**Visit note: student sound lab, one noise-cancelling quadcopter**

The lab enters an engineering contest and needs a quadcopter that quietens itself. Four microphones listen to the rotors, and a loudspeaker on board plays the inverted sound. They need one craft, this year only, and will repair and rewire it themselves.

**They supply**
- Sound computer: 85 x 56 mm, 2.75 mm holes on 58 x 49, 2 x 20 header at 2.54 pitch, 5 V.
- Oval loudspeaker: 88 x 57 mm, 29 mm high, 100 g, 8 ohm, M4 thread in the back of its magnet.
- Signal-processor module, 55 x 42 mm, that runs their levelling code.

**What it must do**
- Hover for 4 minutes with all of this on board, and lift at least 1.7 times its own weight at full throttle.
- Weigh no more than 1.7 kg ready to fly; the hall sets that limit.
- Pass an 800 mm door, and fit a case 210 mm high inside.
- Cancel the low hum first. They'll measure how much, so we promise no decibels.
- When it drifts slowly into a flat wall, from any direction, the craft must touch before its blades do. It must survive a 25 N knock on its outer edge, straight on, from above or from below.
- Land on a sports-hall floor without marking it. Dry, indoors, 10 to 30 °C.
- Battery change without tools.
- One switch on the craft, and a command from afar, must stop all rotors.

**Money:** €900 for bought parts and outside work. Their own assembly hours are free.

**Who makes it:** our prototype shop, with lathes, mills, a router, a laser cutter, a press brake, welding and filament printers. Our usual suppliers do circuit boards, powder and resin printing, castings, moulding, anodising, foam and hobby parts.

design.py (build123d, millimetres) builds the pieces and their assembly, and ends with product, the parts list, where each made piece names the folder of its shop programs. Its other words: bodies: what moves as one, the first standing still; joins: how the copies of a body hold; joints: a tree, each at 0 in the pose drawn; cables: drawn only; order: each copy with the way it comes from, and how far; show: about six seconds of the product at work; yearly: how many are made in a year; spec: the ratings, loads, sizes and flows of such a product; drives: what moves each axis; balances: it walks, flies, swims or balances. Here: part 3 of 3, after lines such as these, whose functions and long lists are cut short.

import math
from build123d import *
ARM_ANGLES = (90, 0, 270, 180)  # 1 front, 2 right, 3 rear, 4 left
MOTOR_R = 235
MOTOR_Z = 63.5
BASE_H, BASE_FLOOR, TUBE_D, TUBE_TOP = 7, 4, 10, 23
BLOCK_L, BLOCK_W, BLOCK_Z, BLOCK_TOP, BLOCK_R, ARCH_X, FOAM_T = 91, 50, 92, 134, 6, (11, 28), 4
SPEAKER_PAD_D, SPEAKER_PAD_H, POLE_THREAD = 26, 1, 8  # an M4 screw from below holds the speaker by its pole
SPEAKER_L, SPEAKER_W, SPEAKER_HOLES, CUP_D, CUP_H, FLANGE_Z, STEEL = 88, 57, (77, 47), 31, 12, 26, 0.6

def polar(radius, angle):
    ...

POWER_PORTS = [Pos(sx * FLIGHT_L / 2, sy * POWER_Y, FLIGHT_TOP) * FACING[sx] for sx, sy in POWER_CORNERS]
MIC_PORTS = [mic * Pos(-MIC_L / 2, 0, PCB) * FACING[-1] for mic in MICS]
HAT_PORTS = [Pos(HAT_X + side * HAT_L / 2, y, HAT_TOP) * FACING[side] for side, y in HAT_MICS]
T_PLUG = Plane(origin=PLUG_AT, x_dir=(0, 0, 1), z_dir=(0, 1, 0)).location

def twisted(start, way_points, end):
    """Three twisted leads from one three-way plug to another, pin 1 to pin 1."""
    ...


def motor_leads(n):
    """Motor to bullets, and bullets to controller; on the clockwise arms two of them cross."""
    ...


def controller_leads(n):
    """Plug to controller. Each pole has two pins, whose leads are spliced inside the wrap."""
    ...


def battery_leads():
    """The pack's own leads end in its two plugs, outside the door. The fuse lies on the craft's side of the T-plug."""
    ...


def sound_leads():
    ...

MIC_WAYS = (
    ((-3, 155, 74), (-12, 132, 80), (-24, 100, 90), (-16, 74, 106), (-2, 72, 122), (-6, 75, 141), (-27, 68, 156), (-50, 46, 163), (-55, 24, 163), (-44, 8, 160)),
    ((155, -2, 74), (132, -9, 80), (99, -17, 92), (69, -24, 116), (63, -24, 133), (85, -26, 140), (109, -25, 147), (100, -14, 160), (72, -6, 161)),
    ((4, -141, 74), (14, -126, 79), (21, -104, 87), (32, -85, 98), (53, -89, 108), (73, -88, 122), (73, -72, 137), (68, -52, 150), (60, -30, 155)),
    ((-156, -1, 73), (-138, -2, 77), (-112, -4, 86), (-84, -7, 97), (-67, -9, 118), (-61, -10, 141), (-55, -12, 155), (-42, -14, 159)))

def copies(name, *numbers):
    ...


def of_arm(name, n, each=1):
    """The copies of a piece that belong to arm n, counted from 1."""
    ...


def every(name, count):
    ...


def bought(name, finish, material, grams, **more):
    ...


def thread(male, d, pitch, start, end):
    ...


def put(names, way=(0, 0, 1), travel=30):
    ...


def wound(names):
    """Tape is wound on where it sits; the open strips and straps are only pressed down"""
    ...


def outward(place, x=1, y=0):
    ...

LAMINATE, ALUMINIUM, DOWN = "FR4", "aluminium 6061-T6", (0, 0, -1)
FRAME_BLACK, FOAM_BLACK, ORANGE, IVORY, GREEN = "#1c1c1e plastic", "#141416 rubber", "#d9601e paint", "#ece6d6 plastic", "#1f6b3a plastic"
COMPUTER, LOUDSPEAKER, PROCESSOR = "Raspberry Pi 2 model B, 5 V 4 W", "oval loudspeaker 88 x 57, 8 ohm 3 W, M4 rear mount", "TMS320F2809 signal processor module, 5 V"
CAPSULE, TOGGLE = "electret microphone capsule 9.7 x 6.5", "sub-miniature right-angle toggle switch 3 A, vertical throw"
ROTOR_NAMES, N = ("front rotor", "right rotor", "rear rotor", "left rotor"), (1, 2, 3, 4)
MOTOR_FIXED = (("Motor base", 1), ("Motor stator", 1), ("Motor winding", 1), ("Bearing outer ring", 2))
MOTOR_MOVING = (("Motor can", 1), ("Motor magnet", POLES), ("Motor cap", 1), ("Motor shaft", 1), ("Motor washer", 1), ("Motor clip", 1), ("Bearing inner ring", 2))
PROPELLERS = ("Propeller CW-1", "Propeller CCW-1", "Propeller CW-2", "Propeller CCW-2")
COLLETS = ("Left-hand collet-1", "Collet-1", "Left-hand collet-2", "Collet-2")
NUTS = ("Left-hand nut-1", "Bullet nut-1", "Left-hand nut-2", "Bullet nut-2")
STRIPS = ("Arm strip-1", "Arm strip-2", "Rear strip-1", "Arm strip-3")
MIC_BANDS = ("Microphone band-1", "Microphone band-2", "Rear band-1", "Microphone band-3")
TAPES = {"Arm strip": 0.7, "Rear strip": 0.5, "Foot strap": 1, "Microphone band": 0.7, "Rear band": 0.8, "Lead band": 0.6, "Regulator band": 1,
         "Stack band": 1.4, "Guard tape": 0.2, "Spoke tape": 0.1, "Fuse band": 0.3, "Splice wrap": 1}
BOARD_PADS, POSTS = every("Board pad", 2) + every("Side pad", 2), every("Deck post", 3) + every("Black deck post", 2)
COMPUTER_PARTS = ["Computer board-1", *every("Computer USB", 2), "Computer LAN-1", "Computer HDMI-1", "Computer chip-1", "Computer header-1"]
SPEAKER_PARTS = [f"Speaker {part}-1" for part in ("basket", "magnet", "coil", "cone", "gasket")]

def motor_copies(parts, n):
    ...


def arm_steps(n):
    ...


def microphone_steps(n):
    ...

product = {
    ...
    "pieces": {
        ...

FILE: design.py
        "Signal plug": bought("Molex SPOX 5264 plug, 3 ways, 3 A", IVORY, "PA6", 0.4),
        "Feed header": bought("Molex SPOX 5268 right-angle header, 2 ways, 3 A", IVORY, "PA6", 0.3),
        "Feed plug": bought("Molex SPOX 5264 plug, 2 ways, 3 A", IVORY, "PA6", 0.3),
        "Speaker header": bought("JST PH S2B-PH-K right-angle header, 2 ways, 2 A", IVORY, "PA6", 0.2),
        "Speaker plug": bought("JST PH PHR-2 plug, 2 ways, 2 A", IVORY, "PA6", 0.2),
        "Power header": bought("Molex Mini-Fit Jr 5569 right-angle header, 6 ways, 9 A a pin", IVORY, "PA6", 2.8),
        "Power plug": bought("Molex Mini-Fit Jr 5557 plug, 6 ways, 9 A a pin", IVORY, "PA6", 2.8),
        "Processor socket": bought("pin socket 1 x 20, 2.54 mm", "black plastic", "PBT", 1.6),
        "Module socket": bought("pin socket 1 x 4, 2.54 mm", "black plastic", "PBT", 0.3),
        "Stacking socket": bought("tall pin socket 2 x 20, 2.54 mm", "black plastic", "PBT", 4.5),
        "Processor module": bought(PROCESSOR, GREEN, "FR4", 13),
        "Processor chip": bought(PROCESSOR, "black plastic", "epoxy", 0.7),
        "Inertial module": bought("nine-axis inertial module with serial output, 3.3 V", "white plastic", "FR4", 1.8),
        "Radio module": bought("Bluetooth serial radio module, 3.3 V", GREEN, "FR4", 2),
        "Toggle switch": bought(TOGGLE, "#c0281e plastic", "PA6", 1.5),
        "Toggle lever": bought(TOGGLE, "chrome", "brass", 1.4),
        "Battery": bought("lithium polymer battery pack 3S 11.1 V 2400 mAh 30C", "#2b4fa0 plastic", "lithium polymer", 180),
        "Battery strap": bought("hook-and-loop tape, 16 mm, double-sided", FOAM_BLACK, "fabric", 1.5, flexible=True),
        "Balance plug": bought("JST XH plug, 4 ways, on the battery's balance lead", IVORY, "PA6", 0.4),
        "Main fuse": bought("MIDI fuse 60 A 32 V, sleeved", "#e0708a plastic", "PA6", 6),
        "Grommet": bought("rubber grommet for a 22 hole in a 2 plate, bore 17", "black rubber", "rubber", 1.5),
        "Tab shim": bought("brass shim strip 0.1 x 6", "brass", "brass", 0.14),
        "Battery socket": bought("T-plug 60 A, blade half", "#a8262a plastic", "PA6", 2.5),
        "Battery plug": bought("T-plug 60 A, socket half", "#a8262a plastic", "PA6", 2.5),
        "Computer board": bought(COMPUTER, GREEN, "FR4", 21),
        "Computer USB": bought(COMPUTER, "nickel", "steel", 5.5),
        "Computer LAN": bought(COMPUTER, "nickel", "steel", 6),
        "Computer HDMI": bought(COMPUTER, "nickel", "steel", 2),
        "Computer chip": bought(COMPUTER, "black plastic", "epoxy", 0.6),
        "Computer header": bought(COMPUTER, "black plastic", "PBT", 2.5),
        "Speaker basket": bought(LOUDSPEAKER, "#b0a040 paint", "steel", 48),
        "Speaker magnet": bought(LOUDSPEAKER, "dark grey paint", "ferrite", 48, threads=[thread(False, 4, 0.7, (0, 0, STEEL), (0, 0, STEEL + POLE_THREAD))]),
        "Speaker coil": bought(LOUDSPEAKER, "copper", "copper", 1.2),
        "Speaker cone": bought(LOUDSPEAKER, "#26272b plastic", "card", 2),
        "Speaker gasket": bought(LOUDSPEAKER, "#3a3b3f rubber", "card", 1.2),
        **{name: bought("PVC insulating tape, 19 mm, white", "#e6e8ee plastic", "PVC", grams, flexible=name != "Splice wrap") for name, grams in TAPES.items()},
    },
    "bodies": {"frame": ["Hub bottom-1"],
               **{name: [*motor_copies(MOTOR_MOVING, n), COLLETS[n - 1], f"Cone ring-{n}", PROPELLERS[n - 1], NUTS[n - 1]] for n, name in zip(N, ROTOR_NAMES)}},
    # On tape and foam pads, glue is their own adhesive; on plugs and pins, press is the spring of their contacts
    "joins": [
        *[join for n in N for join in (
            # Epoxy fills the play of every tab in the arms. In the hub the tabs stand dry between shims, so that an arm can come out
            *[[f"Arm web-{n}", plate, "glue"] for plate in of_arm("Side plate", n, 2)],
            *[[shim, f"Side plate-{2 * n - 1 + k // 4}", "glue"] for k, shim in enumerate(of_arm("Tab shim", n, 8))],
            [COLLETS[n - 1], f"Motor shaft-{n}", "clamp"],  # closed by its cone, not by a screw across the slit
            # Screws go in with a removable threadlocker
            *[[screw, f"Motor base-{n}", "glue"] for screw in of_arm("Motor screw", n, 4)], *[[screw, f"Hub post-{n}", "glue"] for screw in of_arm("Hub screw", n, 2)],
            *[[screw, spacer, "glue"] for screw, spacer in zip(of_arm("Arm screw", n, 4), 2 * of_arm("Arm spacer", n, 2))],
            [f"Foot strap-{n}", f"Foot-{n}", "glue"], *[[f"Foot strap-{n}", plate, "glue"] for plate in of_arm("Side plate", n, 2)],
            [STRIPS[n - 1], f"ESC sleeve-{n}", "glue"], *[[STRIPS[n - 1], plate, "glue"] for plate in of_arm("Side plate", n, 2)],
            [f"Microphone pad-{n}", f"Microphone board-{n}", "glue"], *[[f"Microphone pad-{n}", plate, "glue"] for plate in of_arm("Side plate", n, 2)],
            [MIC_BANDS[n - 1], f"Side plate-{2 * n}", "glue"],
            [f"Capsule back-{n}", f"Microphone board-{n}", "solder"], [f"Signal header-{n}", f"Microphone board-{n}", "solder"],
            [f"Signal header-{n + 4}", "Sound board-1", "solder"],
            [BOARD_PADS[n - 1], "Hub top-1", "glue"], [BOARD_PADS[n - 1], "Flight board-1", "glue"],
            [f"Power header-{n}", "Flight board-1", "solder"], [f"Power plug-{n}", f"Power header-{n}", "snap"],
            [f"ESC heat plate-{n}", f"ESC board-{n}", "glue"],
            [f"Guard tape-{n}", "Guard-3", "glue"])],
        *[[f"Signal plug-{n}", f"Signal header-{n}", "press"] for n in range(1, 9)],
        *[[f"Feed plug-{n}", f"Feed header-{n}", "press"] for n in (1, 2)], ["Speaker plug-1", "Speaker header-1", "press"],
        *[[part, "Flight board-1", "solder"] for part in ("Feed header-1", "Coil-1", *every("Processor socket", 2), *every("Module socket", 2))],
        *[[part, "Sound board-1", "solder"] for part in ("Feed header-2", "Speaker header-1", "Stacking socket-1", "Toggle switch-1")],
        *[["Processor module-1", socket, "press"] for socket in every("Processor socket", 2)],
        ["Inertial module-1", "Module socket-1", "press"], ["Radio module-1", "Module socket-2", "press"],
        ["Inertial pad-1", "Flight board-1", "glue"], ["Inertial pad-1", "Inertial module-1", "glue"],
        ["Computer header-1", "Stacking socket-1", "press"],
        *[[f"{screw}-{n}", post, "glue"] for n, post in enumerate(POSTS, 1) for screw in ("Post screw", "Deck screw")],
        *[[screw, "Speaker bridge-1", "glue"] for screw in copies("Computer screw", 1, 2, 3, 5, 6)], ["Computer screw-4", "Computer nut-1", "glue"],
        ["Speaker screw-1", "Speaker magnet-1", "glue"],
        ["Battery block-1", "Battery case-1", "glue"], ["Battery lid-1", "Battery case-1", "glue"], ["Battery door-1", "Battery strap-1", "glue"],  # double-sided tape
        ["Battery strap-1", "Battery case-1", "tie"], ["Battery plug-1", "Battery socket-1", "press"],
        ["Fuse band-1", "Main fuse-1", "glue"], ["Fuse band-1", "Hub bottom-1", "glue"],
        ["Stack band-1", "Battery case-1", "glue"], ["Stack band-1", "Sound board-1", "glue"], ["Tail pad-1", "Sound board-1", "glue"],
        ["Regulator band-1", "Regulator-1", "glue"], ["Regulator band-1", "Side plate-5", "glue"], ["Lead band-1", "Side plate-5", "glue"], ["Spoke tape-1", "Guard-3", "glue"],
    ],
    "joints": [{"name": name, "type": "hinge", "on": "frame", "moves": name, "at": [*polar(MOTOR_R, angle), MOTOR_Z + TUBE_TOP / 2], "axis": [0, 0, 1]}
               for name, angle in zip(ROTOR_NAMES, ARM_ANGLES)],
    # 1200 rpm/V is 0.008 N m an ampere: 0.09 N m at 12 A, 0.115 at 15 A.
    # It hovers at 7000 rpm on 0.046 N m; at 10500 rpm and 0.10 N m the four rotors lift 2.2 times its weight.
    # A pack at 11.1 V sags to 9.8 V at full throttle, and still gives 10100 rpm and twice the weight.
    "drives": [{"joint": name, "by": [f"Motor stator-{n}", f"Motor can-{n}"], "rated": 0.09, "peak": 0.115, "speed": 63000, "brake": False} for n, name in zip(N, ROTOR_NAMES)],
    "balances": True,  # it flies
    # Rails
    #   11.1 V, 60 A peak: battery (72 A) -> T-plug -> 60 A fuse -> two main transistors on the flight board (0.7 milliohm together) -> its planes
    #     -> four power plugs (two 9 A pins a pole) -> controllers. Every other rail hangs on these planes.
    #   11.1 V, 6 mA: ahead of the transistors -> 0.25 A fuse -> toggle switch on the sound board, by two thin leads -> the comparator that turns them on.
    #   5 V, 0.5 A: planes -> 1 A fuse -> LM2576 on the flight board -> processor module.
    #   3.3 V, 0.1 A: AMS1117 on the flight board -> inertial module and radio, each on one of the processor's serial ports.
    #   5 V, 3 A: planes -> 2 A fuse -> feed plug 1 -> regulator on the rear arm -> feed plug 2 -> sound board -> header -> computer.
    #     The processor enables this regulator by the loose red and white leads.
    #   3.3 V, 20 mA: AMS1117 on the sound board -> converter and ladder, and by the twisted leads the microphones.
    # Motor n (15 A): controller n (25 A), through three leads and bullet joints; its pulse comes from the processor by the thin pair in power plug n.
    #   Motors 1 and 3 turn clockwise: the leads to their red and yellow bullets cross. There are no brakes and no encoders.
    # Microphone n: channel n of the sound board's converter, by its twisted lead and two 1.6 kHz low-pass poles. Speaker: the sound board's amplifier (1.3 W), by the speaker plug.
    # Stop: the toggle switch opens the main transistors, which takes the supply from all four drives, the logic and the computer.
    #   From afar, a stop command, a lost link or the processor's watchdog ends the pulses; resistors then hold the four lines low.
    # Battery: the controllers never cut out. The processor reads the voltage, sheds the computer and lands at 10.2 V.
    #   On the ground the comparator switches everything off under 9.7 V; in flight the processor blocks it.
    #   To change or charge the pack, pull the T-plug, peel the strap open by its foam door, and slide the pack out with both its plugs.
    "cables": [*[c for n in range(4) for c in motor_leads(n) + controller_leads(n)], *battery_leads(), *sound_leads(),
               *[c for start, way, end in zip(MIC_PORTS, MIC_WAYS, HAT_PORTS) for c in twisted(start, way, end)]],
    "order": [
        {"put": ["Hub bottom-1"]}, put(["Grommet-1"], travel=8), put(every("Hub post", 4)), put(copies("Hub screw", 1, 3, 5, 7), DOWN, 10),
        *[step for n in N for step in arm_steps(n)],
        put(["Hub top-1"]), put(copies("Hub screw", 2, 4, 6, 8)),
        put(every("Guard", 4)), put(every("Guard screw", 4)), put(every("Guard nut", 4), DOWN, 10),
        *[put(motor_copies(MOTOR_FIXED + MOTOR_MOVING, n)) for n in N], put(every("Motor screw", 16), DOWN, 12),
        put(BOARD_PADS),
        {"group": "flight electronics", "steps": [
            {"put": ["Flight board-1"]}, put([*every("Power header", 4), "Feed header-1", "Coil-1", *every("Processor socket", 2), *every("Module socket", 2), "Inertial pad-1"]),
            put(["Processor module-1", "Processor chip-1"]), put(["Inertial module-1", "Radio module-1"])]},
        put(["@flight electronics"]), put(["Feed plug-1"], (1, 0, 0), 8),
        *[put([f"ESC sleeve-{n}", f"ESC board-{n}", f"ESC heat plate-{n}"]) for n in N], put(["Regulator-1"]), wound(["Regulator band-1"]), wound(list(STRIPS)),
        put(every("Bullet joint", 12)), *[put([f"Power plug-{n}"], outward(port), 11) for n, port in zip(N, POWER_PORTS)], wound(every("Splice wrap", 4)),
        put(every("Foot", 4), DOWN), wound(every("Foot strap", 4)), wound(every("Guard tape", 4) + ["Spoke tape-1"]),
        put(every("Microphone pad", 4)), wound(["Lead band-1"]), *[step for n in N for step in microphone_steps(n)],
        {"group": "sound electronics", "steps": [
            {"put": ["Sound board-1"]}, put(["Stacking socket-1"], DOWN), put([*of_arm("Signal header", 2, 4), "Feed header-2", "Speaker header-1", "Tail pad-1"]),
            put(["Toggle switch-1", "Toggle lever-1"]),
            put(["Speaker bridge-1"], DOWN), put(copies("Computer screw", 5, 6)),
            put(["Speaker pad-1"]), put(SPEAKER_PARTS), put(["Speaker screw-1"], DOWN)]},
        {"group": "tower", "steps": [
            {"put": ["Battery case-1"]}, put(POSTS, DOWN), put(every("Deck screw", 5), travel=50), put(["Battery lid-1"]), put(COMPUTER_PARTS),
            put(["Computer nut-1"]), put(["@sound electronics"]), put(every("Computer screw", 4), DOWN, 12),
            put(["Battery block-1"], (-1, 0, 0), 92), wound(["Stack band-1"])]},
        put(["@tower"], travel=40), put(every("Post screw", 5), DOWN, 40),
        put(["Main fuse-1"], DOWN, 10), wound(["Fuse band-1"]), put(["Battery socket-1"]),
        *[put([f"Signal plug-{n + 4}"], outward(port), 8) for n, port in zip(N, HAT_PORTS)], put(["Feed plug-2", "Speaker plug-1"], (1, 0, 0), 8),
        put(list(COLLETS)), put(every("Cone ring", 4)), put(list(PROPELLERS)), put(list(NUTS)),
        {"put": ["Battery-1"], "path": [[BLOCK_L + 4, 0, 0], [0, 0, 90]]}, put(["Balance plug-1"], (1, 0, 0), 10), wound(["Battery strap-1"]), put(["Battery door-1"], (1, 0, 0), 6),
        put(["Battery plug-1"], outward(T_PLUG), 10),
    ],
    "show": [{"move": dict(zip(ROTOR_NAMES, (-cw, ccw, -cw, ccw))), "seconds": seconds, "steady": True}
             for cw, ccw, seconds in ((360, 360, 1.5), (1800, 1800, 2), (4320, 3600, 2.5))],
    "spec": {"grams": 1400, "volts": 11.1, "watts": 660},
}
